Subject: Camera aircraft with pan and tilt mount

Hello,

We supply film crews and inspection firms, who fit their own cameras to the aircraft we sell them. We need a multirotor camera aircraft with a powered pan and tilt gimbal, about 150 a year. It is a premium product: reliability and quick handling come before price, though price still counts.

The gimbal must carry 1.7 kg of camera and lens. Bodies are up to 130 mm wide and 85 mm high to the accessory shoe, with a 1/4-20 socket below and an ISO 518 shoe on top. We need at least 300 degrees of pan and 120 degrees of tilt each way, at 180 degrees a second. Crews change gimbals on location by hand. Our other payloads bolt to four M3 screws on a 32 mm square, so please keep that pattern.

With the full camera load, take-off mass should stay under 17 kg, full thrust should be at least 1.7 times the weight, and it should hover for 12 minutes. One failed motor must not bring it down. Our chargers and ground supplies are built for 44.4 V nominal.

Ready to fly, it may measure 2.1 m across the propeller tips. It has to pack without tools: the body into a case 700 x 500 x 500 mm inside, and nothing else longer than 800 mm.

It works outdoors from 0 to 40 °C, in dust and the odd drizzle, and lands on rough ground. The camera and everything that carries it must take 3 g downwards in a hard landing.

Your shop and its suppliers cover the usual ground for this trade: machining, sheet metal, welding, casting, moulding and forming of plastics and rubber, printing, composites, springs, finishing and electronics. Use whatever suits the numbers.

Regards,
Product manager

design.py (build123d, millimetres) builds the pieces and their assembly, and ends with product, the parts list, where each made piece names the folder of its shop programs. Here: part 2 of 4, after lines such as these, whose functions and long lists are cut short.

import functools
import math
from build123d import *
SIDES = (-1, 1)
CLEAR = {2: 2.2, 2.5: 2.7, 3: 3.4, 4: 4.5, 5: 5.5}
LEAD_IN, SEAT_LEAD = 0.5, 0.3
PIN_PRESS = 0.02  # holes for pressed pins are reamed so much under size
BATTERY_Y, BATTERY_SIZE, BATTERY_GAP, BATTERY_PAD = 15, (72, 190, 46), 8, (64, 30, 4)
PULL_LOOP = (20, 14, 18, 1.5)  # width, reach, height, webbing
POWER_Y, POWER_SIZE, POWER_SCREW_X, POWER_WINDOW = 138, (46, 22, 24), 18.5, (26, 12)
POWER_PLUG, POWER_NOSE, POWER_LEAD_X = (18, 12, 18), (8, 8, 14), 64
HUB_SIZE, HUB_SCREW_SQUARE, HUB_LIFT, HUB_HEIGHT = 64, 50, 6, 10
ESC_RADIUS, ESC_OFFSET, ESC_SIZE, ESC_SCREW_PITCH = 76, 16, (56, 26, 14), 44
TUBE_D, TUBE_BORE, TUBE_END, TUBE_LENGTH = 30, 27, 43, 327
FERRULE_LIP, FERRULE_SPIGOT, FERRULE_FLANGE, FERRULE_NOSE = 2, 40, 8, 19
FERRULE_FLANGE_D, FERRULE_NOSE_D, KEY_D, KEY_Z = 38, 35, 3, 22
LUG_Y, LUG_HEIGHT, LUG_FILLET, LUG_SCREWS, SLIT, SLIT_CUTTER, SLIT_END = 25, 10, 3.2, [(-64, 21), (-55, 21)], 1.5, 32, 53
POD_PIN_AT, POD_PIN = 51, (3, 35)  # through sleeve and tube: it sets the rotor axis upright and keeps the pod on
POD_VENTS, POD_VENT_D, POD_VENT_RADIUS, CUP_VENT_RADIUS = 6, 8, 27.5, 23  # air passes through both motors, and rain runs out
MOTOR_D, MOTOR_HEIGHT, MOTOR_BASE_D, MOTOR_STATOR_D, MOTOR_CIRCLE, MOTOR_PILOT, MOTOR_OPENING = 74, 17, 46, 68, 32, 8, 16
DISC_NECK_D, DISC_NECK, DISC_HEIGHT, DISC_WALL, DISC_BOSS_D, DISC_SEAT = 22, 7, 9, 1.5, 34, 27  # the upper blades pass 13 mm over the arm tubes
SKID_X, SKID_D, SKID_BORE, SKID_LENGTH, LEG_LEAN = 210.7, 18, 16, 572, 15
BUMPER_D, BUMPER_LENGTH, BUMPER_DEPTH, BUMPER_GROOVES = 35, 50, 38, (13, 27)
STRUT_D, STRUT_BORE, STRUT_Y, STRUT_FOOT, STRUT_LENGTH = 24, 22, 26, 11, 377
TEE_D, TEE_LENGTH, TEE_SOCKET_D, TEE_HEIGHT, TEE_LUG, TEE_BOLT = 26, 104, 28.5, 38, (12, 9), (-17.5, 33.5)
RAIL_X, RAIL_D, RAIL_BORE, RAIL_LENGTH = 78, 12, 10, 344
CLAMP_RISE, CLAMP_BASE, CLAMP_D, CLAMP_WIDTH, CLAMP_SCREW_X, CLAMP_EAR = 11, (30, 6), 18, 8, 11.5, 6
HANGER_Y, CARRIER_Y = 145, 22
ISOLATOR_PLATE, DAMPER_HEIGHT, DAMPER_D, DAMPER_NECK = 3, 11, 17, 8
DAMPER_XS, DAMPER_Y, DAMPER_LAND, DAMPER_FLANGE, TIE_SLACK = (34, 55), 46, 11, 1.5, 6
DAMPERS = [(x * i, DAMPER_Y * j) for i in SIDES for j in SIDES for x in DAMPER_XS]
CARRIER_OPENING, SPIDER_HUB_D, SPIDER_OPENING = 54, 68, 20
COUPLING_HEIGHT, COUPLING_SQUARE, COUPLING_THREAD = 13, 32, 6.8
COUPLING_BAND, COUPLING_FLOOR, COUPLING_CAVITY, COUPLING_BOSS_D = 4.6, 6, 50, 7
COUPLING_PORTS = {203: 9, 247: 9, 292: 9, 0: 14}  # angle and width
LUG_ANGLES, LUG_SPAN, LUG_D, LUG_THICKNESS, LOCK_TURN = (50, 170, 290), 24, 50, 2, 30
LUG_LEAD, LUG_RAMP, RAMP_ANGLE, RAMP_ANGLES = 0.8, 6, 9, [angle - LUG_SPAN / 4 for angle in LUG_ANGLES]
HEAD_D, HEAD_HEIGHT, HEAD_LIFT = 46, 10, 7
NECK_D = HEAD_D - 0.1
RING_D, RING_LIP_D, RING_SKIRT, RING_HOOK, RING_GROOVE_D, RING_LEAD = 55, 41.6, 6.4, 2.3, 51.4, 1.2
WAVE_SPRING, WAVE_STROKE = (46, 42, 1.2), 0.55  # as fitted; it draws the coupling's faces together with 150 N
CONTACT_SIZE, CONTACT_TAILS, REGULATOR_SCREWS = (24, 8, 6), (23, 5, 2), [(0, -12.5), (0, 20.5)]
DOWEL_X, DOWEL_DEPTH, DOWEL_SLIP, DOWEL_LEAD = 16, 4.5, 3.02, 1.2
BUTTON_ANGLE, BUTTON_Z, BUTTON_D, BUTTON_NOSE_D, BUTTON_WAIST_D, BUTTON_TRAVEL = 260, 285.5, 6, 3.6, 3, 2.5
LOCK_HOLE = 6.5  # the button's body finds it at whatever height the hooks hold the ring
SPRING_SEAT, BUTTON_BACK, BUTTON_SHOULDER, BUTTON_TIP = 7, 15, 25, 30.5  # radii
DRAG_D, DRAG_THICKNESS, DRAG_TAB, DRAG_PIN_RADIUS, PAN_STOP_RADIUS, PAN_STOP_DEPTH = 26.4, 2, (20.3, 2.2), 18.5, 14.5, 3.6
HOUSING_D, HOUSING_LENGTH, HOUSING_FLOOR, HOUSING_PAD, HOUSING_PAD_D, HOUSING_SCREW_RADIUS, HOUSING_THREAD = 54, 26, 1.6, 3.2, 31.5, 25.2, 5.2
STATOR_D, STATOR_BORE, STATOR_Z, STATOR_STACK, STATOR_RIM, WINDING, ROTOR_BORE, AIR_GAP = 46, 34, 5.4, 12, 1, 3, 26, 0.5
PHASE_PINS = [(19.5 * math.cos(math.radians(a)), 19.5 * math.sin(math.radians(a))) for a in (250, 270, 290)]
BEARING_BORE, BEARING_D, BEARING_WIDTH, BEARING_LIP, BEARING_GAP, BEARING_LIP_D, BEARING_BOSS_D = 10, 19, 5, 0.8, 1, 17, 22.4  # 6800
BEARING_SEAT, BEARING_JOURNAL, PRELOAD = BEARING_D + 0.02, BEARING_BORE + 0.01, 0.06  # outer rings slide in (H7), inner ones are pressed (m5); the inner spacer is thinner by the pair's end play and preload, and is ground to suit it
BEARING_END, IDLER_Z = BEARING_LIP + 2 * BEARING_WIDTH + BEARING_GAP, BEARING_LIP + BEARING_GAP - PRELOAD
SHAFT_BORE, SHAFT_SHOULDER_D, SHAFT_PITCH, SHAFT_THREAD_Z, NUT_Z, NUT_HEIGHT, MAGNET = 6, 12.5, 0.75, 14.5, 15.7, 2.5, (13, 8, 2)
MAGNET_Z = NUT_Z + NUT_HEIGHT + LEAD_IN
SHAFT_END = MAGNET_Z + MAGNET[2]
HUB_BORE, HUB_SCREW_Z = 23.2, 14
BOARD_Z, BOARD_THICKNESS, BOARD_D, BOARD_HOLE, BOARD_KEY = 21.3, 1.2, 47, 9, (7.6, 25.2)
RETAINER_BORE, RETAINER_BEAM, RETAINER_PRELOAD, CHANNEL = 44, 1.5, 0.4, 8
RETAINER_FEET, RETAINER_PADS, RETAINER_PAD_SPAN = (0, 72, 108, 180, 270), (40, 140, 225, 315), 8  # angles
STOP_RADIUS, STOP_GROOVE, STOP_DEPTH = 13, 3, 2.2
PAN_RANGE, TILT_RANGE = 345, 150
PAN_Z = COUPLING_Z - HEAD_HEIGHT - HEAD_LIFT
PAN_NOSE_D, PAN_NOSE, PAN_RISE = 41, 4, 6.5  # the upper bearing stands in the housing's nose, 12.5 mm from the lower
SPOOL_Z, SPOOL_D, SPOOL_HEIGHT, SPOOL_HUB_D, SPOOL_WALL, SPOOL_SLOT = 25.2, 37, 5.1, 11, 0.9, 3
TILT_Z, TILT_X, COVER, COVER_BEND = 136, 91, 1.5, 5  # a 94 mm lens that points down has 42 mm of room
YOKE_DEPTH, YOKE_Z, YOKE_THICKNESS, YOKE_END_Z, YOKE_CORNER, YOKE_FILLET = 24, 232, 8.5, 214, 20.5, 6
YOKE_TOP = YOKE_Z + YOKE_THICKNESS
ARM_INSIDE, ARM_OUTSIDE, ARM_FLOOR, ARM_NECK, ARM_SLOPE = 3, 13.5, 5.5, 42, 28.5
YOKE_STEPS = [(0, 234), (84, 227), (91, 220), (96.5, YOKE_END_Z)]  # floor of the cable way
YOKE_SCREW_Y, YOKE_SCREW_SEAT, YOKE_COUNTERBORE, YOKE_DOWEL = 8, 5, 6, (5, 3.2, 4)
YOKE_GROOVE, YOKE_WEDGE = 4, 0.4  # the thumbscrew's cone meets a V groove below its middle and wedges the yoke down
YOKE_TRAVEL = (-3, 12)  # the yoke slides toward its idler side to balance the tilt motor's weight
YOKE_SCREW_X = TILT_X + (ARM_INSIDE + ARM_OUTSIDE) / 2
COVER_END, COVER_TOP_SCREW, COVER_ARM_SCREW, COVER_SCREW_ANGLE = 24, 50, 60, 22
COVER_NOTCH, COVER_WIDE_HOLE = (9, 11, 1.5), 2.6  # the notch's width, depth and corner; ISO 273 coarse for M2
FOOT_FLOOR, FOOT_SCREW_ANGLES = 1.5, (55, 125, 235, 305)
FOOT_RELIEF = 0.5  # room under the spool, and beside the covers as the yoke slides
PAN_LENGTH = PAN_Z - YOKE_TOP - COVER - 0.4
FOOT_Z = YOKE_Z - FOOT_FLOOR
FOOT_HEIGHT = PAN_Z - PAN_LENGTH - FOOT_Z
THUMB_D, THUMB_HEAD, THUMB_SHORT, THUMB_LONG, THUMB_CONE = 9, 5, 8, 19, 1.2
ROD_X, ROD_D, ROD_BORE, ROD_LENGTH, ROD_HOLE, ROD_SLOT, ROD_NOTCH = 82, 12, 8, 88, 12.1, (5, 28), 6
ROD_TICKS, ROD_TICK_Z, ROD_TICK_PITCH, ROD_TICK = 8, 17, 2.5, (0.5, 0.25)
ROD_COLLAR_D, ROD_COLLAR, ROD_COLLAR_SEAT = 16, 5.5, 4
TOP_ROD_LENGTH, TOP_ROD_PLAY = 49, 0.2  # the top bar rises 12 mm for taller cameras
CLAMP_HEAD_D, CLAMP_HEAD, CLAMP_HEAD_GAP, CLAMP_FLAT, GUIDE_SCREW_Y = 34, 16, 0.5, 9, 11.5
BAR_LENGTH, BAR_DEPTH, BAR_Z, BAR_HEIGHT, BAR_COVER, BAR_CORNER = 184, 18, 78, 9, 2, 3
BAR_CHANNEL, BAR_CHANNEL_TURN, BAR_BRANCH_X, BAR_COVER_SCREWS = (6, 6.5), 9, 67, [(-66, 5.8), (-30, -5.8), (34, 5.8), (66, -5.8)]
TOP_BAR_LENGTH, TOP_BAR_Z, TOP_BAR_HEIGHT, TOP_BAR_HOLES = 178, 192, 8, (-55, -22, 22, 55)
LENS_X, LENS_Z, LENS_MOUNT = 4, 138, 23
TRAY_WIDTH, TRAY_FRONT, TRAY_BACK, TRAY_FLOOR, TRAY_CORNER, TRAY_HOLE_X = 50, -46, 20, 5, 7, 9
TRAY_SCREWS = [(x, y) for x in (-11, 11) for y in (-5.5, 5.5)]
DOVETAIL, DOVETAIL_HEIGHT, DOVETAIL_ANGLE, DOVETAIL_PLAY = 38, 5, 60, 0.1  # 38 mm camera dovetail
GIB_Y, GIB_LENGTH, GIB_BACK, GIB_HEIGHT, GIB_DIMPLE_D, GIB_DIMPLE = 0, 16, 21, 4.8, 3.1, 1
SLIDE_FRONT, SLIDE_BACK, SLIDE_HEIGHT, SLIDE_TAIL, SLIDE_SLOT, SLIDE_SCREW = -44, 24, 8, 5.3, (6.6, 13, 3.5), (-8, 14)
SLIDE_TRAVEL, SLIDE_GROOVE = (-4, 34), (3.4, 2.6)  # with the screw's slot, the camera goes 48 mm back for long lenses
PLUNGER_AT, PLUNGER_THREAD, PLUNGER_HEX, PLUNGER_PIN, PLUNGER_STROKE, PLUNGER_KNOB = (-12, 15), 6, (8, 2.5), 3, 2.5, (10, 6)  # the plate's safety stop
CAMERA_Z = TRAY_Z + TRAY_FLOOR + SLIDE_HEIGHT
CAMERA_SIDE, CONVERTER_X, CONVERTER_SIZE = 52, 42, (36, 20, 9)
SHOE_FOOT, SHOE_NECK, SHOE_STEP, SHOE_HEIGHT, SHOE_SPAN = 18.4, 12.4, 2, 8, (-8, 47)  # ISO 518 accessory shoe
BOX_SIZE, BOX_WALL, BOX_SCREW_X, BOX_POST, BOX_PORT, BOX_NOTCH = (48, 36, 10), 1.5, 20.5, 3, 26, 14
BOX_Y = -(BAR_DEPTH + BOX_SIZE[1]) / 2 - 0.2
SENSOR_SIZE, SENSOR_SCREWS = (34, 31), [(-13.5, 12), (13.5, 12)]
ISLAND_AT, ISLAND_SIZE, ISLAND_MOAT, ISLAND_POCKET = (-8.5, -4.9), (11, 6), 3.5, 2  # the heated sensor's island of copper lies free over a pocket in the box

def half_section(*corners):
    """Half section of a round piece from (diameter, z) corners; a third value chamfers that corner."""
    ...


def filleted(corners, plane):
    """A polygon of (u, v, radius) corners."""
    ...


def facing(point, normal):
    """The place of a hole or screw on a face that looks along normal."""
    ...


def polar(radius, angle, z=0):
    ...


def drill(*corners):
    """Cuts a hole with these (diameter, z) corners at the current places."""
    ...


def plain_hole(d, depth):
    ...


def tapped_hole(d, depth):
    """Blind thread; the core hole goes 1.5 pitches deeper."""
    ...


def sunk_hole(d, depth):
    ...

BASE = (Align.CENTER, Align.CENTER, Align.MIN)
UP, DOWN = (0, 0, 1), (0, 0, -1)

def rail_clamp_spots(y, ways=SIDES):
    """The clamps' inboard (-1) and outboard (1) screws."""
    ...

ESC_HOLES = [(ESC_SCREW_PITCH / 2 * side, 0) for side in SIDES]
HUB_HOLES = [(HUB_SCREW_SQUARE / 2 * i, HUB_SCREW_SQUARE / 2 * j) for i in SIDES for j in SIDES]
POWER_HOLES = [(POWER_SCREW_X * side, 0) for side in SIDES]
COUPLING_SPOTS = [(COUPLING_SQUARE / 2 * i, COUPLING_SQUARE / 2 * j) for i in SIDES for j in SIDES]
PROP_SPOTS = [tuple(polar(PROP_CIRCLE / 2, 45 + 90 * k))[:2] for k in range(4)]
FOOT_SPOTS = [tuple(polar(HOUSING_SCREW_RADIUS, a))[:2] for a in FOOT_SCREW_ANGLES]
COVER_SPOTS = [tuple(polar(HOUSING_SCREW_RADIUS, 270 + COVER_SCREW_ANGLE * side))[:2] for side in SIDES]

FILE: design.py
def make_motor_bell():
    with BuildPart() as bell:
        revolve(half_section((0, 1), (MOTOR_PILOT, 1), (MOTOR_PILOT, 12.3), (DISC_NECK_D, 12.3), (DISC_NECK_D, 14.5), (MOTOR_STATOR_D + 0.6, 14.5), (MOTOR_STATOR_D + 0.6, 3.5), (MOTOR_D, 3.5), (MOTOR_D, 16, 1),
                             (DISC_NECK_D, 16), (DISC_NECK_D, MOTOR_HEIGHT), (MOTOR_PILOT - 0.04, MOTOR_HEIGHT), (MOTOR_PILOT - 0.04, MOTOR_HEIGHT + 1.5, 0.3), (0, MOTOR_HEIGHT + 1.5)), Axis.Z)
        with Locations((0, 0, MOTOR_HEIGHT)):
            with PolarLocations(CUP_VENT_RADIUS, POD_VENTS):
                plain_hole(17, 2.6)
            with Locations(*PROP_SPOTS):
                plain_hole(3, 4.8)
    return bell.part


def tube(d, bore, length):
    with BuildPart() as piece:
        revolve(half_section((bore, 0), (d, 0), (d, length), (bore, length)), Axis.Z)
    return piece.part


def make_arm_tube():
    with BuildPart() as arm:
        add(tube(TUBE_D, TUBE_BORE, TUBE_LENGTH))
        with Locations(facing((-TUBE_D / 2, 0, KEY_Z - FERRULE_LIP), (-1, 0, 0))):
            plain_hole(KEY_D, 3)
        with Locations(facing((-TUBE_D / 2, 0, TUBE_END + TUBE_LENGTH - POD_PIN_AT), (-1, 0, 0))):
            plain_hole(POD_PIN[0], TUBE_D)
    return arm.part


# ======== Landing gear, rails and isolator

def make_tee():
    with BuildPart() as tee:
        with BuildSketch(Plane.XZ):
            Circle(TEE_D / 2)
        extrude(amount=TEE_LENGTH / 2, both=True)
        fillet(tee.edges().filter_by(GeomType.CIRCLE), 2.5)
        with Locations(*[(0, STRUT_Y * side, 0) for side in SIDES]):
            Sphere(TEE_SOCKET_D / 2 - 0.05)
            Cylinder(TEE_SOCKET_D / 2, TEE_HEIGHT, align=BASE)
        for side in SIDES:
            with BuildSketch(Plane.XZ.offset(-STRUT_Y * side)):
                SlotCenterPoint((TEE_BOLT[0] + 4, TEE_BOLT[1]), TEE_BOLT, TEE_LUG[1] - 0.4)
                with Locations(TEE_BOLT):
                    Circle(CLEAR[3] / 2, mode=Mode.SUBTRACT)
            extrude(amount=TEE_LUG[0] / 2, both=True)
        with Locations(*[(0, STRUT_Y * side, TEE_HEIGHT) for side in SIDES]):
            drill((STRUT_D + 1.2, 0), (STRUT_D + 0.2, -LEAD_IN), (STRUT_D + 0.2, STRUT_FOOT - TEE_HEIGHT))
            Box(TEE_SOCKET_D, SLIT, 40, align=(Align.MAX, Align.CENTER, Align.CENTER), mode=Mode.SUBTRACT)
        with Locations(facing((0, TEE_LENGTH / 2, 0), (0, 1, 0))):
            plain_hole(SKID_D + 0.3, TEE_LENGTH)
    return tee.part


def make_bumper():
    with BuildPart() as bumper:
        with BuildSketch(Plane.XZ) as section:
            with BuildLine():
                grip = SKID_D / 2 - 0.3
                Polyline((6, BUMPER_LENGTH), (0, BUMPER_LENGTH), (0, BUMPER_DEPTH), (grip, BUMPER_DEPTH), (grip, 1), (grip + 1, 0), (12, 0))
                ThreePointArc((12, 0), (BUMPER_D / 2 - 1.5, 7), (BUMPER_D / 2, 16))
                Line((BUMPER_D / 2, 16), (BUMPER_D / 2, 24))
                ThreePointArc((BUMPER_D / 2, 24), (BUMPER_D / 2 - 3, 38), (6, BUMPER_LENGTH))
            make_face()
            with Locations(*[(BUMPER_D / 2, z) for z in BUMPER_GROOVES]):
                Circle(1.2, mode=Mode.SUBTRACT)
        revolve(axis=Axis.Z)
    return bumper.part


def make_skid_tab():  # tie-down eye on the port skid
    with BuildPart() as tab:
        with BuildSketch(Plane.YZ):
            Polygon((-18, 6), (18, 6), (18, 12), (-5, 12), (-5, 18), (-18, 18), align=None)
            with Locations((-11.5, 13.5)):
                Circle(2, mode=Mode.SUBTRACT)
        extrude(amount=4, both=True)
        Cylinder(SKID_D / 2 + 0.1, 40, rotation=(90, 0, 0), mode=Mode.SUBTRACT)
    return tab.part


def make_rail_clamp():
    """The outboard screw passes the base and draws the ear across the slit."""
    with BuildPart() as clamp:
        with BuildSketch():
            Circle(CLAMP_D / 2)
            Rectangle(CLAMP_D, CLAMP_RISE, align=(Align.CENTER, Align.MIN))
            with Locations((0, CLAMP_RISE)):
                Rectangle(*CLAMP_BASE, align=(Align.CENTER, Align.MAX))
                Rectangle(CLAMP_BASE[0] / 2, CLAMP_RISE + CLAMP_EAR, align=(Align.MIN, Align.MAX))
            Circle(ROD_HOLE / 2, mode=Mode.SUBTRACT)
            Rectangle(CLAMP_BASE[0], SLIT, align=(Align.MIN, Align.CENTER), mode=Mode.SUBTRACT)
        extrude(amount=CLAMP_WIDTH / 2, both=True)
        with Locations(facing((-CLAMP_SCREW_X, CLAMP_RISE, 0), (0, 1, 0))):
            plain_hole(3, CLAMP_BASE[1])
        with Locations(facing((CLAMP_SCREW_X, CLAMP_RISE, 0), (0, 1, 0))):
            drill((CLEAR[3], 0), (CLEAR[3], -CLAMP_RISE), (3, -CLAMP_RISE), (3, -CLAMP_RISE - CLAMP_EAR))
    return clamp.part


def make_carrier_plate():
    reach = RAIL_X + CLAMP_BASE[0] / 2 + 1
    with BuildPart() as plate:
        with BuildSketch() as sketch:
            Rectangle(2 * (DAMPER_XS[1] + DAMPER_LAND), 2 * (DAMPER_Y + DAMPER_LAND))
            Rectangle(2 * reach, 2 * CARRIER_Y + 16)
            with Locations(*[(0, (DAMPER_Y + DAMPER_LAND) * side) for side in SIDES]):
                Rectangle(2 * (DAMPER_XS[0] - DAMPER_LAND), 28, mode=Mode.SUBTRACT)
            with Locations(*[(reach * side, 0) for side in SIDES]):
                Rectangle(70, 2 * CARRIER_Y - 16, mode=Mode.SUBTRACT)
            fillet(sketch.vertices(), 6)
            for d, points in ((CARRIER_OPENING, [(0, 0)]), (DAMPER_NECK, DAMPERS), (CLEAR[3], rail_clamp_spots(CARRIER_Y))):
                with Locations(*points):
                    Circle(d / 2, mode=Mode.SUBTRACT)
        extrude(amount=ISOLATOR_PLATE)
    return plate.part


def make_spider_plate():
    near, far, edge = DAMPER_XS[0] - DAMPER_LAND, DAMPER_XS[1] + DAMPER_LAND, DAMPER_Y + DAMPER_LAND
    quarter = [(SPIDER_HUB_D / 2, 10), (far, DAMPER_Y - DAMPER_LAND), (far, edge), (near, edge), (10, SPIDER_HUB_D / 2)]
    half = quarter + [(-x, y) for x, y in quarter[::-1]]
    with BuildPart() as plate:
        with BuildSketch() as sketch:
            Polygon(*half, *[(-x, -y) for x, y in half], align=None)
            fillet(sketch.vertices(), 8)
            for d, points in ((SPIDER_OPENING, [(0, 0)]), (DAMPER_NECK, DAMPERS), (CLEAR[3], COUPLING_SPOTS)):
                with Locations(*points):
                    Circle(d / 2, mode=Mode.SUBTRACT)
        extrude(amount=ISOLATOR_PLATE)
    return plate.part


def make_damper():
    low, high, flange = -ISOLATOR_PLATE, DAMPER_HEIGHT + ISOLATOR_PLATE, DAMPER_NECK + 3
    with BuildPart() as damper:
        with BuildSketch(Plane.XZ):
            with BuildLine():
                Polyline((6, DAMPER_HEIGHT), (DAMPER_NECK / 2, DAMPER_HEIGHT), (DAMPER_NECK / 2, high), (flange / 2, high), (flange / 2 - 1, high + DAMPER_FLANGE), (2.5, high + DAMPER_FLANGE),
                         (2.5, low - DAMPER_FLANGE), (flange / 2 - 1, low - DAMPER_FLANGE), (flange / 2, low), (DAMPER_NECK / 2, low), (DAMPER_NECK / 2, 0), (6, 0))
                ThreePointArc((6, 0), (DAMPER_D / 2, DAMPER_HEIGHT / 2), (6, DAMPER_HEIGHT))
            make_face()
        revolve(axis=Axis.Z)
    return damper.part


def band(width, height, thickness, depth, corner):
    """A closed strap round a rectangle in the xz plane."""
    with BuildPart() as strap:
        with BuildSketch(Plane.XZ):
            RectangleRounded(width + 2 * thickness, height + 2 * thickness, corner + thickness)
            RectangleRounded(width, height, corner, mode=Mode.SUBTRACT)
        extrude(amount=depth / 2, both=True)
    return strap.part


# ======== Quick release

def sector(radius, middle, span):
    with BuildSketch() as sketch:
        Polygon((0, 0), *[polar(2 * radius, middle + span / 2 * k) for k in (-1, 0, 1)], align=None)
        Circle(radius, mode=Mode.INTERSECT)
    return sketch.sketch


def coupling_cavity(shrink):
    """The room between the four screw bosses."""
    with BuildSketch() as sketch:
        Circle(COUPLING_CAVITY / 2 - shrink)
        with Locations(*COUPLING_SPOTS):
            Circle(COUPLING_BOSS_D / 2 + shrink, mode=Mode.SUBTRACT)
        fillet([v for v in sketch.vertices() if abs(v.Y) > 1], 2.2)
    return sketch.sketch


def make_coupling_top():
    with BuildPart() as top:
        revolve(half_section((0, 0), (NECK_D, 0), (NECK_D, COUPLING_BAND), (HOUSING_D, COUPLING_BAND), (HOUSING_D, COUPLING_HEIGHT, 0.3), (0, COUPLING_HEIGHT)), Axis.Z)
        for angle in LUG_ANGLES:  # bayonet lugs
            extrude(sector(LUG_D / 2, angle, LUG_SPAN), amount=LUG_THICKNESS, dir=UP)
        revolve(half_section((LUG_D - 2 * LUG_LEAD, 0), (LUG_D + 2, 0), (LUG_D + 2, LUG_LEAD + 1)), Axis.Z, mode=Mode.SUBTRACT)
        for middle in RAMP_ANGLES:  # the ring's hooks ride up these and squeeze the wave spring
            with BuildSketch(Plane(polar(NECK_D / 2, middle, LUG_THICKNESS), x_dir=polar(1, middle + 90), z_dir=polar(1, middle))):
                crest, toe = LUG_RAMP / 2 - LEAD_IN, -LUG_RAMP / 2 - LEAD_IN
                Polygon((crest, 0), (toe, 0), (toe, -LUG_RAMP * math.tan(math.radians(RAMP_ANGLE))), align=None)
            extrude(amount=LUG_D - NECK_D, mode=Mode.SUBTRACT)
        extrude(Pos(0, 0, COUPLING_FLOOR) * coupling_cavity(0), amount=COUPLING_HEIGHT, dir=UP, mode=Mode.SUBTRACT)
        for angle, width in COUPLING_PORTS.items():
            with Locations(Rot(0, 0, angle) * Pos(HOUSING_D / 2, 0, COUPLING_FLOOR + BOARD_THICKNESS)):
                Box(10, width, COUPLING_HEIGHT, align=BASE, mode=Mode.SUBTRACT)
        with BuildSketch():
            RectangleRounded(CONTACT_SIZE[0] + 0.2, CONTACT_SIZE[1] + 0.2, 2.1)
            with Locations(*REGULATOR_SCREWS):
                Circle(1)
        extrude(amount=COUPLING_FLOOR, mode=Mode.SUBTRACT)
        with Locations(*[(x, y, COUPLING_HEIGHT) for x, y in COUPLING_SPOTS]):
            tapped_hole(3, COUPLING_THREAD)
        with Locations(*[facing((DOWEL_X * side, 0, 0), DOWN) for side in SIDES]):
            drill((DOWEL_SLIP + 2 * DOWEL_LEAD, 0), (DOWEL_SLIP, -DOWEL_LEAD), (DOWEL_SLIP, -4))
    return top.part


def make_lock_ring():
    """From the underside of the pan shaft's head, which hangs on the wave spring on the ring's lip."""
    hook, lip = HEAD_HEIGHT + LUG_THICKNESS, -WAVE_SPRING[2]
    bore, groove, button = HEAD_D + 0.2, RING_GROOVE_D, BUTTON_Z - PAN_Z - HEAD_LIFT
    slot = RING_D * math.sin(math.radians(LOCK_TURN / 2) + math.asin((BUTTON_NOSE_D + WAVE_STROKE) / RING_D))
    with BuildPart() as ring:
        revolve(half_section((RING_LIP_D, -RING_SKIRT), (RING_D, -RING_SKIRT, LEAD_IN), (RING_D, hook + RING_HOOK, LEAD_IN), (bore, hook + RING_HOOK, RING_LEAD), (bore, hook), (groove, hook),
                             (groove, HEAD_HEIGHT - 0.2), (bore, HEAD_HEIGHT - 0.2), (bore, lip), (RING_LIP_D, lip)), Axis.Z)
        for angle in LUG_ANGLES:  # entry gaps
            extrude(Pos(0, 0, hook) * sector(groove / 2, angle + LOCK_TURN, LUG_SPAN + 10), amount=RING_HOOK, dir=UP, mode=Mode.SUBTRACT)
        with BuildSketch(Plane(polar(RING_D / 2, BUTTON_ANGLE + LOCK_TURN / 2, button + WAVE_STROKE), x_dir=polar(1, BUTTON_ANGLE + LOCK_TURN / 2 + 90), z_dir=polar(1, BUTTON_ANGLE + LOCK_TURN / 2))):
            SlotOverall(slot, BUTTON_NOSE_D + 0.2 + 2 * WAVE_STROKE)  # the open ring sinks as the spring lets go
        extrude(amount=-8, mode=Mode.SUBTRACT)
        with Locations(facing(polar(RING_D / 2, BUTTON_ANGLE, button), polar(1, BUTTON_ANGLE))):
            plain_hole(LOCK_HOLE, 6)
    return ring.part


def make_lock_button():
    """Along the radius; its body stands in the ring's hole, its nose runs in the slot, and the drag pin keeps it by the waist."""
    body, waist = BUTTON_D - 0.06, DRAG_PIN_RADIUS - 1
    with BuildPart() as button:
        revolve(half_section((0, BUTTON_BACK), (body, BUTTON_BACK, 0.3), (body, waist), (BUTTON_WAIST_D, waist), (BUTTON_WAIST_D, waist + 2 + BUTTON_TRAVEL), (body, waist + 2 + BUTTON_TRAVEL),
                             (body, BUTTON_SHOULDER, 0.2), (BUTTON_NOSE_D, BUTTON_SHOULDER), (BUTTON_NOSE_D, BUTTON_TIP, LEAD_IN), (0, BUTTON_TIP)), Axis.Z)
    return button.part


def make_drag_ring():
    with BuildPart() as ring:
        with BuildSketch():
            Circle(DRAG_D / 2)
            Rectangle(*DRAG_TAB, align=(Align.MIN, Align.CENTER))
            Circle(BEARING_BOSS_D / 2 + 0.15, mode=Mode.SUBTRACT)
        extrude(amount=DRAG_THICKNESS)
    return ring.part


# ======== Gimbal joints

def journal(start, rise=0, end=SHAFT_END):
    """Corners of a gimbal shaft from its bearing shoulder to the tip: 6800 seats, M10 x 0.75, magnet seat."""
    return [(SHAFT_SHOULDER_D, start), (SHAFT_SHOULDER_D, BEARING_LIP - rise), (BEARING_JOURNAL, BEARING_LIP - rise), (BEARING_JOURNAL, BEARING_END), (BEARING_BORE, BEARING_END + LEAD_IN),
            (BEARING_BORE, MAGNET_Z, 0.4), (MAGNET[1] - 0.1, MAGNET_Z), (MAGNET[1] - 0.1, end, 0.2), (SHAFT_BORE, end)]


def make_pan_shaft():  # also the coupling's lower half
    top, button, end = -HEAD_LIFT - HEAD_HEIGHT, PAN_Z - BUTTON_Z, SPOOL_Z + SPOOL_HEIGHT - SPOOL_WALL
    with BuildPart() as shaft:
        revolve(half_section((SHAFT_BORE, top), (HEAD_D, top, LEAD_IN), (HEAD_D, -HEAD_LIFT, SEAT_LEAD), *journal(-HEAD_LIFT, PAN_RISE, end)), Axis.Z)
        with BuildSketch(Plane.XY.offset(top)):
            RectangleRounded(CONTACT_SIZE[0] + 0.2, CONTACT_SIZE[1] + 0.2, 2.1)
        extrude(amount=CONTACT_SIZE[2], mode=Mode.SUBTRACT)
        with BuildSketch(Plane.XY.offset(top + CONTACT_SIZE[2])):  # room for the contacts' tails and the flat cable
            RectangleRounded(*CONTACT_TAILS[:2], 2.1)
        extrude(amount=CONTACT_TAILS[2], mode=Mode.SUBTRACT)
        with Locations((0, 0, SPOOL_Z)):  # the flat cable leaves into its spool
            Box(SPOOL_HUB_D, SPOOL_SLOT, SPOOL_HEIGHT, align=(Align.MIN, Align.CENTER, Align.MIN), mode=Mode.SUBTRACT)
        with Locations(*[facing((DOWEL_X * side, 0, top), DOWN) for side in SIDES]):
            plain_hole(3 - PIN_PRESS, DOWEL_DEPTH)
        with Locations(facing(polar(HEAD_D / 2, -BUTTON_ANGLE, button), polar(1, -BUTTON_ANGLE))):
            plain_hole(BUTTON_D, HEAD_D / 2 - SPRING_SEAT)
        with Locations(polar(DRAG_PIN_RADIUS, -BUTTON_ANGLE, -HEAD_LIFT)):
            plain_hole(2 - PIN_PRESS, -HEAD_LIFT - button)
    return shaft.part


def make_cable_spool():  # holds the coil of flat cable that takes up the pan axis's turn
    floor, inside, bore = SPOOL_HEIGHT - SPOOL_WALL, SPOOL_D - 2 * SPOOL_WALL, MAGNET[1] + 0.1
    with BuildPart() as spool:
        revolve(half_section((0, SPOOL_HEIGHT), (SPOOL_D, SPOOL_HEIGHT), (SPOOL_D, 0), (inside, 0), (inside, floor), (SPOOL_HUB_D, floor), (SPOOL_HUB_D, 0), (bore, 0, SEAT_LEAD), (bore, floor), (0, floor)), Axis.Z)
        Box(SPOOL_HUB_D, SPOOL_SLOT, floor, align=(Align.MIN, Align.CENTER, Align.MIN), mode=Mode.SUBTRACT)
    return spool.part


def make_tilt_shaft():  # its head clamps the rod
    back, rod = -CLAMP_HEAD_GAP, ROD_X - TILT_X
    with BuildPart() as shaft:
        revolve(half_section((SHAFT_BORE, rod), (0, rod), (0, back - CLAMP_HEAD), (CLAMP_HEAD_D, back - CLAMP_HEAD, LEAD_IN), (CLAMP_HEAD_D, back, LEAD_IN), *journal(back)), Axis.Z)
        split(bisect_by=Plane.YZ.offset(-CLAMP_FLAT))
        with Locations(facing((0, CLAMP_HEAD_D / 2, rod), (0, 1, 0))):
            plain_hole(ROD_HOLE, CLAMP_HEAD_D)
        with Locations(facing((-CLAMP_FLAT, 0, rod), (-1, 0, 0))):
            plain_hole(3, CLAMP_FLAT)
        with Locations(*[facing((-CLAMP_FLAT, GUIDE_SCREW_Y * side, rod), (-1, 0, 0)) for side in SIDES]):  # two screws take up the rod's play
            plain_hole(2, CLAMP_FLAT - 2)
        with Locations((STOP_RADIUS, 0, back)):
            plain_hole(2 - PIN_PRESS, 4)
    return shaft.part


def motor_room(length, rise=0):
    """What is cut out of a joint's housing: stator seat, board ledge, and the boss for both bearings."""
    with BuildPart() as room:
        revolve(half_section((0, -rise), (BEARING_LIP_D, -rise), (BEARING_LIP_D, BEARING_LIP - rise), (BEARING_SEAT, BEARING_LIP - rise), (BEARING_SEAT, BEARING_END - SEAT_LEAD), (BEARING_SEAT + 2 * SEAT_LEAD, BEARING_END), (BEARING_BOSS_D, BEARING_END),
                             (BEARING_BOSS_D, HOUSING_PAD), (HOUSING_PAD_D, HOUSING_PAD), (HOUSING_PAD_D, HOUSING_FLOOR), (STATOR_D - 2 * STATOR_RIM + 0.4, HOUSING_FLOOR), (STATOR_D - 2 * STATOR_RIM + 0.4, STATOR_Z),
                             (STATOR_D + 0.05, STATOR_Z), (STATOR_D + 0.05, BOARD_Z), (BOARD_D + 0.2, BOARD_Z), (BOARD_D + 0.2, length), (0, length)), Axis.Z)
    return room.part


def make_pan_housing():
    with BuildPart() as housing:
        revolve(half_section((0, -PAN_RISE), (BEARING_BOSS_D, -PAN_RISE, SEAT_LEAD), (BEARING_BOSS_D, -PAN_NOSE), (PAN_NOSE_D, -PAN_NOSE, SEAT_LEAD), (PAN_NOSE_D, 0),
                             (HOUSING_D, 0, LEAD_IN), (HOUSING_D, PAN_LENGTH), (0, PAN_LENGTH)), Axis.Z)
        add(motor_room(PAN_LENGTH, PAN_RISE), mode=Mode.SUBTRACT)
        with BuildSketch(Plane.XY.offset(BOARD_Z)):  # key for the board
            with Locations((0, BOARD_KEY[1] + 0.3)):
                RectangleRounded(CHANNEL, 10, 2, align=(Align.CENTER, Align.MAX))
        extrude(amount=PAN_LENGTH, mode=Mode.SUBTRACT)
        with Locations(*[(x, y, PAN_LENGTH) for x, y in FOOT_SPOTS]):
            tapped_hole(2, HOUSING_THREAD)
        with Locations(facing(polar(PAN_STOP_RADIUS, -BUTTON_ANGLE, -PAN_NOSE), DOWN)):
            plain_hole(2 - PIN_PRESS, PAN_STOP_DEPTH)
        with Locations(facing((0, -HOUSING_D / 2, HUB_SCREW_Z), (0, -1, 0))):  # for the key to the hub's set screw
            plain_hole(CLEAR[3], 6)
    return housing.part

def make_pan_foot():
    spigot = PAN_Z - HOUSING_LENGTH - FOOT_Z  # it presses on the board's retainer
    with BuildPart() as foot:
        revolve(half_section((0, 0), (HOUSING_D, 0, LEAD_IN), (HOUSING_D, FOOT_HEIGHT), (BOARD_D + 0.1, FOOT_HEIGHT), (BOARD_D + 0.1, spigot, 0.3), (RETAINER_BORE, spigot),
                             (RETAINER_BORE, FOOT_HEIGHT - FOOT_RELIEF), (0, FOOT_HEIGHT - FOOT_RELIEF)), Axis.Z)
        with Locations((0, 0, FOOT_FLOOR)):  # the yoke slides here for balance
            Box(2 * HOUSING_D, YOKE_DEPTH + 0.1, spigot, align=BASE, mode=Mode.SUBTRACT)
        with Locations((0, 0, FOOT_FLOOR + YOKE_THICKNESS - FOOT_RELIEF)):
            Box(2 * HOUSING_D, YOKE_DEPTH + 2 * FOOT_RELIEF, spigot, align=BASE, mode=Mode.SUBTRACT)
        with Locations(*[(x, y, FOOT_HEIGHT) for x, y in FOOT_SPOTS]):
            plain_hole(CLEAR[2], FOOT_HEIGHT)
        with Locations(facing((0, -HOUSING_D / 2, FOOT_FLOOR + YOKE_THICKNESS / 2), (0, -1, 0))):
            plain_hole(3, HOUSING_D / 2)
    return foot.part


def make_rotor_hub():
    low, high, web = STATOR_Z - 1, STATOR_Z + STATOR_STACK + 1, BEARING_END + 0.5
    with BuildPart() as hub:
        revolve(half_section((HUB_BORE, low - 0.8), (ROTOR_BORE + 2, low - 0.8), (ROTOR_BORE + 2, low), (ROTOR_BORE - 0.03, low), (ROTOR_BORE - 0.03, high, 0.3), (HUB_BORE - 2, high), (HUB_BORE - 2, NUT_Z),
                             (BEARING_BORE + 0.02, NUT_Z), (BEARING_BORE + 0.02, BEARING_END), (SHAFT_SHOULDER_D, BEARING_END), (SHAFT_SHOULDER_D, web), (HUB_BORE, web)), Axis.Z)
        with Locations(facing((0, ROTOR_BORE / 2, HUB_SCREW_Z), (0, 1, 0))):
            plain_hole(2, ROTOR_BORE / 2)
    return hub.part


def make_bearing_spacer():  # between the outer rings
    return tube(BEARING_D - 0.1, BEARING_LIP_D, BEARING_GAP)


def make_inner_spacer():  # lets the nut clamp the hub with only a light preload on the balls
    return tube(SHAFT_SHOULDER_D, BEARING_BORE + 0.1, BEARING_GAP - PRELOAD)


def make_bearing_sleeve():  # between the pan bearings' outer rings
    return tube(BEARING_D - 0.1, BEARING_LIP_D, BEARING_GAP + PAN_RISE)


def make_inner_sleeve():  # between their inner rings
    return tube(SHAFT_SHOULDER_D, BEARING_BORE + 0.1, BEARING_GAP + PAN_RISE - PRELOAD)


def make_idler_sleeve():  # clamps the idler's one bearing, whose outer ring finds its own place along the seat before it is bonded
    return tube(SHAFT_SHOULDER_D, BEARING_BORE + 0.1, NUT_Z - IDLER_Z - BEARING_WIDTH)


def make_board_retainer():
    """A spring ring with feet on the board and pads under the cover, drawn free."""
    height = HOUSING_LENGTH - BOARD_Z - BOARD_THICKNESS + RETAINER_PRELOAD
    foot = (height - RETAINER_BEAM) / 2
    with BuildSketch() as ring:
        Circle(BOARD_D / 2 - 0.1)
        Circle(RETAINER_BORE / 2, mode=Mode.SUBTRACT)
        Rectangle(CHANNEL + 2, BOARD_D, align=(Align.CENTER, Align.MIN), mode=Mode.SUBTRACT)
    with BuildPart() as retainer:
        extrude(Pos(0, 0, foot) * ring.sketch, amount=RETAINER_BEAM, dir=UP)
        for z, angles in ((0, RETAINER_FEET), (height - foot, RETAINER_PADS)):
            for angle in angles:
                extrude(Pos(0, 0, z) * (ring.sketch & sector(BOARD_D, angle, RETAINER_PAD_SPAN)), amount=foot, dir=UP)
    return retainer.part


def joint_board(pins):
    with BuildPart() as board:
        with BuildSketch() as sketch:
            Circle(BOARD_D / 2)
            Rectangle(BOARD_KEY[0] - 2, BOARD_KEY[1], align=(Align.CENTER, Align.MIN))
            fillet([v for v in sketch.vertices() if v.Y > 1], 0.7)
            Circle(BOARD_HOLE / 2, mode=Mode.SUBTRACT)
            if pins:
                with Locations(*pins):
                    Circle(0.6, mode=Mode.SUBTRACT)
        extrude(amount=BOARD_THICKNESS)
    return board.part


def make_axis_board():  # encoder and three-phase driver
    return joint_board(PHASE_PINS)


def make_controller_board():
    return joint_board([])


def make_regulator_board():
    with BuildPart() as board:
        with BuildSketch():
            add(coupling_cavity(0.4))
            with Locations(*REGULATOR_SCREWS):
                Circle(CLEAR[2] / 2, mode=Mode.SUBTRACT)
        extrude(amount=BOARD_THICKNESS)
    return board.part


def make_sensor_board():
    with BuildPart() as board:
        with BuildSketch():
            RectangleRounded(*SENSOR_SIZE, 2)
            with Locations(*SENSOR_SCREWS):
                Circle(CLEAR[2] / 2, mode=Mode.SUBTRACT)
        extrude(amount=BOARD_THICKNESS)
    return board.part


def make_stator_stack():  # bought frameless motor
    with BuildPart() as stack:
        revolve(half_section((STATOR_BORE, STATOR_Z), (STATOR_D, STATOR_Z), (STATOR_D, STATOR_Z + STATOR_STACK), (STATOR_BORE, STATOR_Z + STATOR_STACK)), Axis.Z)
        with PolarLocations(STATOR_BORE / 2, 18):
            Box(2.4, 1.2, 2 * HOUSING_LENGTH, mode=Mode.SUBTRACT)
    return stack.part


def make_stator_windings():
    outer, inner, top = STATOR_D - 2 * STATOR_RIM - 0.6, STATOR_BORE + 2.6, STATOR_Z + STATOR_STACK
    with BuildPart() as windings:
        revolve(half_section((inner, STATOR_Z - WINDING, 0.8), (outer, STATOR_Z - WINDING, 0.8), (outer, STATOR_Z), (inner, STATOR_Z)), Axis.Z)
        revolve(half_section((inner, top), (outer, top), (outer, top + WINDING, 0.6), (inner, top + WINDING, 0.6)), Axis.Z)
        with Locations(*[(x, y, top) for x, y in PHASE_PINS]):  # solder pins
            Cylinder(0.5, BOARD_Z + BOARD_THICKNESS + 1 - top, align=BASE)
    return windings.part


def make_magnet_rotor():
    outer = STATOR_BORE - 2 * AIR_GAP
    with BuildPart() as rotor:
        revolve(half_section((ROTOR_BORE, STATOR_Z - 1), (outer, STATOR_Z - 1), (outer, STATOR_Z + STATOR_STACK + 1), (ROTOR_BORE, STATOR_Z + STATOR_STACK + 1)), Axis.Z)
        with PolarLocations(outer / 2, 20):
            Box(3.6, 0.5, 2 * HOUSING_LENGTH, mode=Mode.SUBTRACT)
    return rotor.part


# ======== Yoke

def teardrop():
    """The side arm seen along the tilt axis."""
    radius, neck = HOUSING_D / 2, Vector(YOKE_DEPTH / 2, ARM_NECK)
    touch = polar(radius, math.degrees(math.atan2(neck.Y, neck.X) - math.acos(radius / neck.length)))
    half = [(touch.X, touch.Y), (neck.X, neck.Y), (neck.X, YOKE_TOP + COVER - TILT_Z)]
    with BuildSketch() as sketch:
        Circle(radius)
        Polygon(*half, *[(-x, y) for x, y in half[::-1]], align=None)
        fillet([v for v in sketch.vertices() if abs(v.Y - ARM_NECK) < 0.01], 12)
    return sketch.sketch


def cover_line(lift=0, end=COVER_END):
    """The face on which a cable cover lies, as (y, z, bend radius) of the side arm, or the face so much above it."""
    top, turn, drop = YOKE_TOP - TILT_Z, lift * math.tan(math.pi / 8), HOUSING_LENGTH - ARM_OUTSIDE
    return [(-HOUSING_D / 2 - 1, HOUSING_LENGTH + lift, 0), (ARM_SLOPE + turn, HOUSING_LENGTH + lift, COVER_BEND + lift), (ARM_SLOPE + drop + turn, ARM_OUTSIDE + lift, COVER_BEND + COVER - lift),
            (top - YOKE_CORNER + turn, ARM_OUTSIDE + lift, COVER_BEND + lift), (top + lift, ARM_OUTSIDE - YOKE_CORNER + turn, COVER_BEND + lift), (top + lift, end - TILT_X, 0)]


def make_side_arm():
    """Motor side and idler side are the same piece."""
    top = YOKE_END_Z - TILT_Z
    half_turn = TILT_RANGE - math.degrees((STOP_GROOVE - 2) / 2 / STOP_RADIUS)
    with BuildPart() as arm:
        extrude(teardrop(), amount=HOUSING_LENGTH, dir=UP)
        side = cover_line()[:3] + [(top, ARM_OUTSIDE, 0), (top, ARM_INSIDE, 0), (-HOUSING_D / 2 - 1, ARM_INSIDE, 0)]
        extrude(filleted(side, Plane.YZ), amount=HOUSING_D, both=True, mode=Mode.INTERSECT)
        Cylinder(HOUSING_D / 2, ARM_INSIDE, align=BASE)
        add(motor_room(HOUSING_LENGTH), mode=Mode.SUBTRACT)
        with Locations((0, STATOR_D / 2 - 3, ARM_FLOOR)):  # cable way
            Box(CHANNEL, top, HOUSING_LENGTH, align=(Align.CENTER, Align.MIN, Align.MIN), mode=Mode.SUBTRACT)
        with BuildSketch():  # stop groove
            SlotArc(Edge.make_circle(STOP_RADIUS, start_angle=180 - half_turn, end_angle=180 + half_turn), STOP_GROOVE)
        extrude(amount=STOP_DEPTH, mode=Mode.SUBTRACT)
        with Locations(*[(x, y, HOUSING_LENGTH) for x, y in COVER_SPOTS], *[(YOKE_SCREW_Y * side, COVER_ARM_SCREW, ARM_OUTSIDE) for side in SIDES]):
            tapped_hole(2, HOUSING_THREAD)
        with Locations(*[facing((YOKE_SCREW_Y * side, top, YOKE_SCREW_X - TILT_X), (0, 1, 0)) for side in SIDES]):
            tapped_hole(3, 12)
            plain_hole(YOKE_DOWEL[0] - PIN_PRESS, YOKE_DOWEL[2] / 2)  # hollow dowels line up the two halves of the tilt axis
    return arm.part


def yoke_cover(end, far_hole):
    """A cover that ends so far from the yoke's middle; the two holes at its rim place it."""
    with BuildPart() as cover:
        extrude(filleted(cover_line(0, end) + cover_line(COVER, end)[::-1], Plane.YZ), amount=HOUSING_D, both=True)
        extrude(teardrop(), amount=TILT_X, both=True, mode=Mode.INTERSECT)
        with Locations(*[(x, y, HOUSING_LENGTH + COVER) for x, y in COVER_SPOTS]):
            plain_hole(CLEAR[2], COVER)
        with Locations(*[(YOKE_SCREW_Y * side, COVER_ARM_SCREW, ARM_OUTSIDE + COVER) for side in SIDES],
                       *[facing((YOKE_SCREW_Y * side, YOKE_TOP + COVER - TILT_Z, COVER_TOP_SCREW - TILT_X), (0, 1, 0)) for side in SIDES]):
            plain_hole(far_hole, COVER)
    return cover.part


def make_cable_cover():
    width, depth, corner = COVER_NOTCH
    with BuildPart() as cover:
        add(yoke_cover(COVER_END, CLEAR[2]))
        with BuildSketch(Plane.XZ.offset(TILT_Z - YOKE_TOP)):  # both harnesses come down through this, wherever the yoke stands
            with Locations((0, COVER_END - TILT_X)):
                RectangleRounded(width, 2 * depth, corner)
        extrude(amount=-COVER, mode=Mode.SUBTRACT)
    return cover.part


def make_aerial_cover():  # the idler side's cover is plastic, so that the controller's aerial works through it
    return yoke_cover(COVER_END - YOKE_TRAVEL[1], COVER_WIDE_HOLE)  # its end stays inside the pan foot as the yoke slides


def make_yoke_bar():
    """About its underside."""
    outside, inside, end = TILT_X + ARM_OUTSIDE, TILT_X + ARM_INSIDE, YOKE_END_Z - YOKE_Z
    half = [(inside + end, 0, YOKE_FILLET), (inside, end, 0), (outside, end, 0), (outside, YOKE_THICKNESS - YOKE_CORNER, COVER_BEND), (outside - YOKE_CORNER, YOKE_THICKNESS, COVER_BEND)]
    with BuildPart() as bar:
        extrude(filleted(half + [(-x, z, r) for x, z, r in half[::-1]], Plane.XZ), amount=YOKE_DEPTH / 2, both=True)
        for start, floor in YOKE_STEPS:  # cable way
            with BuildSketch(Plane.XY.offset(floor - YOKE_Z)):
                with Locations(*[((start + outside + 10) / 2 * side, 0) for side in SIDES]):
                    RectangleRounded(outside + 10 - start + (10 if start == 0 else 0), CHANNEL, 3.2)
            extrude(amount=YOKE_TOP - floor, mode=Mode.SUBTRACT)
        with Locations(*[(YOKE_SCREW_X * i, YOKE_SCREW_Y * j, end + YOKE_SCREW_SEAT) for i in SIDES for j in SIDES]):
            drill((YOKE_COUNTERBORE, 20), (YOKE_COUNTERBORE, 0), (CLEAR[3], 0), (CLEAR[3], -YOKE_SCREW_SEAT))
        with Locations(*[facing((YOKE_SCREW_X * i, YOKE_SCREW_Y * j, end), DOWN) for i in SIDES for j in SIDES]):
            seat, floor = YOKE_DOWEL[0] + PIN_PRESS, -YOKE_DOWEL[2] / 2 - LEAD_IN
            drill((seat, 0), (seat, floor), (CLEAR[3] + 2 * SEAT_LEAD, floor), (CLEAR[3], floor - SEAT_LEAD))
        with BuildSketch(Plane.XZ.offset(YOKE_DEPTH / 2)):
            with Locations((-sum(YOKE_TRAVEL) / 2, YOKE_THICKNESS / 2 + YOKE_WEDGE)):
                SlotCenterToCenter(YOKE_TRAVEL[1] - YOKE_TRAVEL[0], YOKE_GROOVE)
        extrude(amount=0.05 - YOKE_GROOVE / 2, taper=45, mode=Mode.SUBTRACT)
        with Locations(*[(COVER_TOP_SCREW * i, YOKE_SCREW_Y * j, YOKE_THICKNESS) for i in SIDES for j in SIDES]):
            tapped_hole(2, HOUSING_THREAD)
    return bar.part


def thumbscrew(length, cone=0.3):
    """M3, from its tip; the head is knurled."""
    with BuildPart() as screw:
        revolve(half_section((0, 0), (3, 0, cone), (3, length), (THUMB_D, length, 0.3), (THUMB_D, length + THUMB_HEAD, LEAD_IN), (0, length + THUMB_HEAD)), Axis.Z)
    return screw.part


def make_thumbscrew():
    return thumbscrew(THUMB_SHORT)


def make_long_thumbscrew():
    return thumbscrew(THUMB_LONG, THUMB_CONE)


# ======== Cradle

def make_rod():
    with BuildPart() as rod:
        add(tube(ROD_D, ROD_BORE, ROD_LENGTH))
        for k in range(ROD_TICKS):  # height scale
            z = ROD_TICK_Z + k * ROD_TICK_PITCH
            revolve(half_section((ROD_D - 2 * ROD_TICK[1], z), (ROD_D + 1, z), (ROD_D + 1, z + ROD_TICK[0]), (ROD_D - 2 * ROD_TICK[1], z + ROD_TICK[0])), Axis.Z, mode=Mode.SUBTRACT)
        with BuildSketch(Plane.YZ):  # the harness enters from the shaft
            with Locations((0, TILT_Z - BAR_Z)):
                SlotOverall(ROD_SLOT[1], ROD_SLOT[0], rotation=90)
        extrude(amount=ROD_D, mode=Mode.SUBTRACT)
        with BuildSketch(Plane.YZ):  # and leaves into the bottom bar
            SlotOverall(2 * ROD_NOTCH, ROD_SLOT[0], rotation=90)
        extrude(amount=ROD_D, both=True, mode=Mode.SUBTRACT)
    return rod.part


def make_rod_collar():
    """From the rod's end, on which it is bonded; its set screw holds the top rod."""
    with BuildPart() as collar:
        revolve(half_section((ROD_D + 0.05, -ROD_COLLAR_SEAT), (ROD_COLLAR_D, -ROD_COLLAR_SEAT, SEAT_LEAD), (ROD_COLLAR_D, ROD_COLLAR, SEAT_LEAD), (ROD_BORE, ROD_COLLAR), (ROD_BORE, 0), (ROD_D + 0.05, 0)), Axis.Z)
        with Locations(facing((0, -ROD_COLLAR_D / 2, ROD_COLLAR / 2), (0, -1, 0))):
            plain_hole(3, ROD_COLLAR_D / 2)
    return collar.part


def make_top_rod():
    d = ROD_BORE - TOP_ROD_PLAY
    with BuildPart() as rod:
        revolve(half_section((0, 0), (d, 0, LEAD_IN), (d, TOP_ROD_LENGTH, LEAD_IN), (0, TOP_ROD_LENGTH)), Axis.Z)
    return rod.part


def cross_bar(length, height, hole):
    """A bar with the two rod holes and their set screws."""
    with BuildPart() as bar:
        with BuildSketch():
            RectangleRounded(length, BAR_DEPTH, BAR_CORNER)
            with Locations(*[(ROD_X * side, 0) for side in SIDES]):
                Circle(hole / 2, mode=Mode.SUBTRACT)
        extrude(amount=height)
        with Locations(*[facing((ROD_X * side, -BAR_DEPTH / 2, height / 2), (0, -1, 0)) for side in SIDES]):
            plain_hole(3, BAR_DEPTH / 2)
    return bar.part


def make_bottom_bar():
    with BuildPart() as bar:
        add(cross_bar(BAR_LENGTH, BAR_HEIGHT, ROD_HOLE))
        with BuildSketch():  # cable way to the sensor box, with a branch to the camera
            with BuildLine() as way:
                FilletPolyline((ROD_X, 0), (LENS_X, 0), (LENS_X, -BAR_DEPTH), radius=BAR_CHANNEL_TURN)
            SlotArc(way.wire(), BAR_CHANNEL[0])
            with Locations((BAR_BRANCH_X, 0)):
                Rectangle(BAR_CHANNEL[0], BAR_DEPTH, align=(Align.CENTER, Align.MIN))
        extrude(amount=BAR_CHANNEL[1], mode=Mode.SUBTRACT)
        with Locations(*[(LENS_X + x, y, BAR_HEIGHT) for x, y in TRAY_SCREWS]):
            tapped_hole(2.5, 5.8)
        with Locations(*[facing((x, y, 0), DOWN) for x, y in BAR_COVER_SCREWS]):
            tapped_hole(2, HOUSING_THREAD)
    return bar.part


def make_bar_cover():
    with BuildPart() as cover:
        with BuildSketch():
            RectangleRounded(BAR_LENGTH, BAR_DEPTH, BAR_CORNER)
        extrude(amount=BAR_COVER)
        with Locations(*[facing((x, y, 0), DOWN) for x, y in BAR_COVER_SCREWS]):
            sunk_hole(2, BAR_COVER)
    return cover.part


def make_top_bar():
    with BuildPart() as bar:
        add(cross_bar(TOP_BAR_LENGTH, TOP_BAR_HEIGHT, ROD_BORE))
        with BuildSketch():
            with Locations((LENS_X, 0)):
                SlotOverall(24, CLEAR[4])
        extrude(amount=TOP_BAR_HEIGHT, mode=Mode.SUBTRACT)
        with Locations(*[facing((x, -BAR_DEPTH / 2, TOP_BAR_HEIGHT / 2), (0, -1, 0)) for x in TOP_BAR_HOLES]):  # accessory threads
            tapped_hole(2.5, 5)
    return bar.part


def dovetail(width, height):
    inset = height / math.tan(math.radians(DOVETAIL_ANGLE))
    return [(-width / 2, 0), (width / 2, 0), (width / 2 - inset, height), (-width / 2 + inset, height)]


def make_tray():
    half = [(TRAY_WIDTH / 2, TRAY_FRONT, BAR_CORNER), (TRAY_WIDTH / 2, TRAY_BACK - TRAY_CORNER, BAR_CORNER), (TRAY_WIDTH / 2 - TRAY_CORNER, TRAY_BACK, BAR_CORNER)]
    with BuildPart() as tray:
        extrude(filleted(half + [(-x, y, r) for x, y, r in half[::-1]], Plane.XY), amount=TRAY_FLOOR + DOVETAIL_HEIGHT, dir=UP)
        with BuildSketch(Plane.XZ.shift_origin((0, 0, TRAY_FLOOR))):
            Polygon(*dovetail(DOVETAIL + DOVETAIL_PLAY, DOVETAIL_HEIGHT), align=None)
        extrude(amount=-2 * TRAY_FRONT, both=True, mode=Mode.SUBTRACT)
        with BuildSketch(Plane.XY.offset(TRAY_FLOOR)):  # the gib's pocket
            with Locations((GIB_BACK + 0.3, GIB_Y)):
                RectangleRounded(GIB_BACK, GIB_LENGTH + 3, 1.6, align=(Align.MAX, Align.CENTER))
        extrude(amount=DOVETAIL_HEIGHT, mode=Mode.SUBTRACT)
        with Locations(*[(x, y, TRAY_FLOOR) for x, y in TRAY_SCREWS]):
            sunk_hole(2.5, TRAY_FLOOR)
        with Locations((*PLUNGER_AT, TRAY_FLOOR)):
            plain_hole(PLUNGER_THREAD, TRAY_FLOOR)
        with Locations(*[facing((BOX_SCREW_X * side, BOX_Y + 6, 0), DOWN) for side in SIDES]):
            tapped_hole(2, 4.6)
        with Locations(facing((TRAY_WIDTH / 2, GIB_Y, TRAY_FLOOR + GIB_HEIGHT / 2), (1, 0, 0))):
            plain_hole(3, TRAY_WIDTH / 2 - GIB_BACK)
        with Locations(*[facing((TRAY_HOLE_X * side, TRAY_FRONT, TRAY_FLOOR / 2), (0, -1, 0)) for side in SIDES], facing((-TRAY_WIDTH / 2, GIB_Y, TRAY_FLOOR / 2), (-1, 0, 0))):  # accessory threads
            tapped_hole(2.5, 5)
    return tray.part


def gib_section():
    _, toe, top, _ = dovetail(DOVETAIL, GIB_HEIGHT)
    return [toe, (GIB_BACK, 0), (GIB_BACK, GIB_HEIGHT), top]


def make_gib():  # lays the thumbscrew's force along the plate's flank; the screw's tip keeps it by a dimple
    with BuildPart() as gib:
        with BuildSketch(Plane.XZ):
            Polygon(*gib_section(), align=None)
        extrude(amount=GIB_LENGTH / 2, both=True)
        with Locations(facing((GIB_BACK, 0, GIB_HEIGHT / 2), (1, 0, 0))):
            plain_hole(GIB_DIMPLE_D, GIB_DIMPLE)
    return gib.part


def make_camera_plate():
    slot, recess, depth = SLIDE_SLOT
    with BuildPart() as plate:
        with BuildSketch(Plane.XZ.offset(-SLIDE_BACK)):
            Polygon(*dovetail(DOVETAIL, SLIDE_TAIL), align=None)
            with Locations((0, SLIDE_TAIL)):
                Rectangle(DOVETAIL, SLIDE_HEIGHT - SLIDE_TAIL, align=(Align.CENTER, Align.MIN))
        extrude(amount=SLIDE_BACK - SLIDE_FRONT)
        with BuildSketch():
            with Locations((0, (SLIDE_FRONT + SLIDE_BACK) / 2)):
                RectangleRounded(DOVETAIL, SLIDE_BACK - SLIDE_FRONT, BAR_CORNER)
        extrude(amount=SLIDE_HEIGHT, mode=Mode.INTERSECT)
        for width, height in ((slot, SLIDE_HEIGHT), (recess, depth)):  # for the 1/4-20 camera screw
            with BuildSketch():
                with Locations((0, sum(SLIDE_SCREW) / 2)):
                    SlotCenterToCenter(SLIDE_SCREW[1] - SLIDE_SCREW[0], width, rotation=90)
            extrude(amount=height, mode=Mode.SUBTRACT)
        with BuildSketch():  # closed at both ends: the plate leaves the tray only while the plunger is pulled
            with Locations((PLUNGER_AT[0], PLUNGER_AT[1] - sum(SLIDE_TRAVEL) / 2)):
                SlotOverall(SLIDE_TRAVEL[1] - SLIDE_TRAVEL[0] + PLUNGER_PIN, SLIDE_GROOVE[0], rotation=90)
        extrude(amount=SLIDE_GROOVE[1], mode=Mode.SUBTRACT)
    return plate.part


def make_shoe_bar():
    with BuildPart() as bar:
        with BuildSketch():
            with Locations((0, sum(SHOE_SPAN) / 2)):
                RectangleRounded(SHOE_FOOT, SHOE_SPAN[1] - SHOE_SPAN[0], 2)
        extrude(amount=SHOE_HEIGHT)
        with Locations(*[(SHOE_FOOT / 2 * side, 0, SHOE_STEP) for side in SIDES]):
            Box(SHOE_FOOT - SHOE_NECK, 4 * SHOE_SPAN[1], SHOE_STEP, align=BASE, mode=Mode.SUBTRACT)
        with Locations((0, 0, SHOE_HEIGHT)):
            plain_hole(4, SHOE_HEIGHT)
    return bar.part


def make_sensor_box():
    length, width, height = BOX_SIZE
    with BuildPart() as box:
        with BuildSketch():
            RectangleRounded(length, width, BAR_CORNER)
        extrude(amount=height)
        with BuildSketch(Plane.XY.offset(BOX_POST)):
            RectangleRounded(SENSOR_SIZE[0] + 1.5, width - 2 * BOX_WALL, 2.2)
            Rectangle(BOX_PORT, width / 2 + 1, align=(Align.CENTER, Align.MAX))
            Rectangle(BOX_NOTCH, width / 2 + 1, align=(Align.CENTER, Align.MIN))
        extrude(amount=height, mode=Mode.SUBTRACT)
        with BuildSketch(Plane.XY.offset(BOX_POST)):
            with Locations(ISLAND_AT):
                RectangleRounded(*[size + 2 * ISLAND_MOAT for size in ISLAND_SIZE], 2.2)
        extrude(amount=-ISLAND_POCKET, mode=Mode.SUBTRACT)
        with Locations(*[(x, y, BOX_POST) for x, y in SENSOR_SCREWS]):
            plain_hole(2, BOX_POST)
        with Locations(*[facing((BOX_SCREW_X * side, 6, 0), DOWN) for side in SIDES]):
            sunk_hole(2, height)
    return box.part


# ======== Bought units

def lens_barrel():
    with BuildPart() as lens:
        revolve(half_section((0, 0), (60, 0), (60, 12), (61, 12), (61, 32), (60, 32), (60, 44, 1.5), (52, 44), (52, 42), (42, 42), (42, 40.5), (17, 39), (17, 38), (20, 38), (20, 36), (0, 36)), Axis.Z)
    return lens.part


def make_camera():
    """Mirrorless body with its lens, about its 1/4-20 socket."""
    axis, shoe = LENS_Z - CAMERA_Z, TOP_BAR_Z - SHOE_HEIGHT - CAMERA_Z
    with BuildPart() as camera:
        with BuildSketch() as plan:
            Polygon((-65, 22), (-65, -32), (-42, -32), (-37, -14), (CAMERA_SIDE, -14), (CAMERA_SIDE, 22), align=None)
            fillet(plan.vertices(), 6)
        extrude(amount=67)
        fillet(camera.edges().group_by(Axis.Z)[-1], 3)
        with BuildSketch(Plane.XZ.offset(-24)) as finder:
            Polygon((-25, 60), (25, 60), (16, shoe), (-16, shoe), align=None)
            fillet(finder.vertices().group_by(Axis.Y)[-1], 5)
        extrude(amount=42)
        with Locations((-8, 0, 0), (8, 0, 0)):
            with Locations((0, 4, shoe)):
                Box(6, 19, 2 * SHOE_STEP - 0.2, align=BASE)
        with Locations((0, 4, shoe)):
            Box(SHOE_FOOT + 0.2, 30, SHOE_STEP + 0.05, align=BASE, mode=Mode.SUBTRACT)
            Box(SHOE_NECK + 0.2, 30, 10, align=BASE, mode=Mode.SUBTRACT)
        for x, y, d, height in ((-34, 6, 19, 5), (-54, 11, 16, 3), (-53, -21, 11, 2)):  # dials and shutter button
            with Locations((x, y, 66)):
                Cylinder(d / 2, height + 1, align=BASE)
        with BuildSketch(Plane.XZ.offset(-20)):  # eyecup
            with Locations((0, 72)):
                RectangleRounded(36, 22, 9)
        extrude(amount=-13)
        with Locations(Pos(-53, -30, 38) * Rot(0, 90, 0)):  # finger ledge of the grip
            Cylinder(5, 18)
        with Locations((-66, 8, 58), (CAMERA_SIDE + 1, 8, 58)):  # strap lugs
            Box(4, 3, 7)
        with Locations(facing((0, -14, axis), (0, -1, 0))):
            Cylinder(31.5, LENS_MOUNT - 14, align=BASE)
        with Locations(facing((0, -LENS_MOUNT, axis), (0, -1, 0))):
            add(lens_barrel())
        with Locations((-3, 22, 8)):  # screen
            Box(76, 3, 52, align=BASE)
        with Locations(facing((0, 0, 0), DOWN)):
            plain_hole(6.35, 7)
    return camera.part


def make_lens_glass():
    with BuildPart() as glass:
        revolve(half_section((0, 36), (20, 36), (20, 38), (17, 38), (17, 38.5), (10, 39.4), (0, 39.8)), Axis.Z)
    return glass.part


def unit(size, holes=(), corner=3):
    """A cased unit standing on z = 0, with M3 threads in its underside."""
    with BuildPart() as case:
        with BuildSketch():
            RectangleRounded(*size[:2], corner)
        extrude(amount=size[2])
        if holes:
            with Locations(*[facing((x, y, 0), DOWN) for x, y in holes]):
                plain_hole(3, 6.5)
    return case.part


def make_speed_controller():
    with BuildPart() as esc:
        add(unit(ESC_SIZE, ESC_HOLES))
        with Locations((0, 0, ESC_SIZE[2])):  # cooling fins
            with GridLocations(0, 5, 1, 4):
                with Locations((12, 0, 0)):
                    Box(ESC_SIZE[0] / 2, 2.5, 8, mode=Mode.SUBTRACT)
    return esc.part


def make_power_hub():
    with BuildPart() as hub:
        with Locations((0, 0, HUB_LIFT)):
            add(unit((HUB_SIZE, HUB_SIZE, HUB_HEIGHT)))
        with Locations(*HUB_HOLES):
            Cylinder(3.5, HUB_LIFT, align=BASE)
        with Locations(*[facing((x, y, 0), DOWN) for x, y in HUB_HOLES]):
            plain_hole(3, 6.5)
    return hub.part


def make_battery():
    with BuildPart() as pack:
        Box(*BATTERY_SIZE, align=BASE)
        fillet(pack.edges().filter_by(Axis.Y), 3)
        width, reach, height, webbing = PULL_LOOP
        with BuildSketch(Plane.YZ):  # pull loop
            with Locations((BATTERY_SIZE[1] / 2, BATTERY_SIZE[2] - height / 2)):
                RectangleRounded(2 * reach, height, 5)
                RectangleRounded(2 * (reach - webbing), height - 2 * webbing, 5 - webbing, mode=Mode.SUBTRACT)
        extrude(amount=width / 2, both=True)
    return pack.part


def make_battery_socket():
    with BuildPart() as socket:
        add(unit(POWER_SIZE, POWER_HOLES))
        with Locations(*[((POWER_SIZE[0] - POWER_NOSE[0]) / 2 * side, 0, POWER_SIZE[2] - POWER_PLUG[2] / 2) for side in SIDES]):
            Box(*POWER_NOSE, mode=Mode.SUBTRACT)
    return socket.part
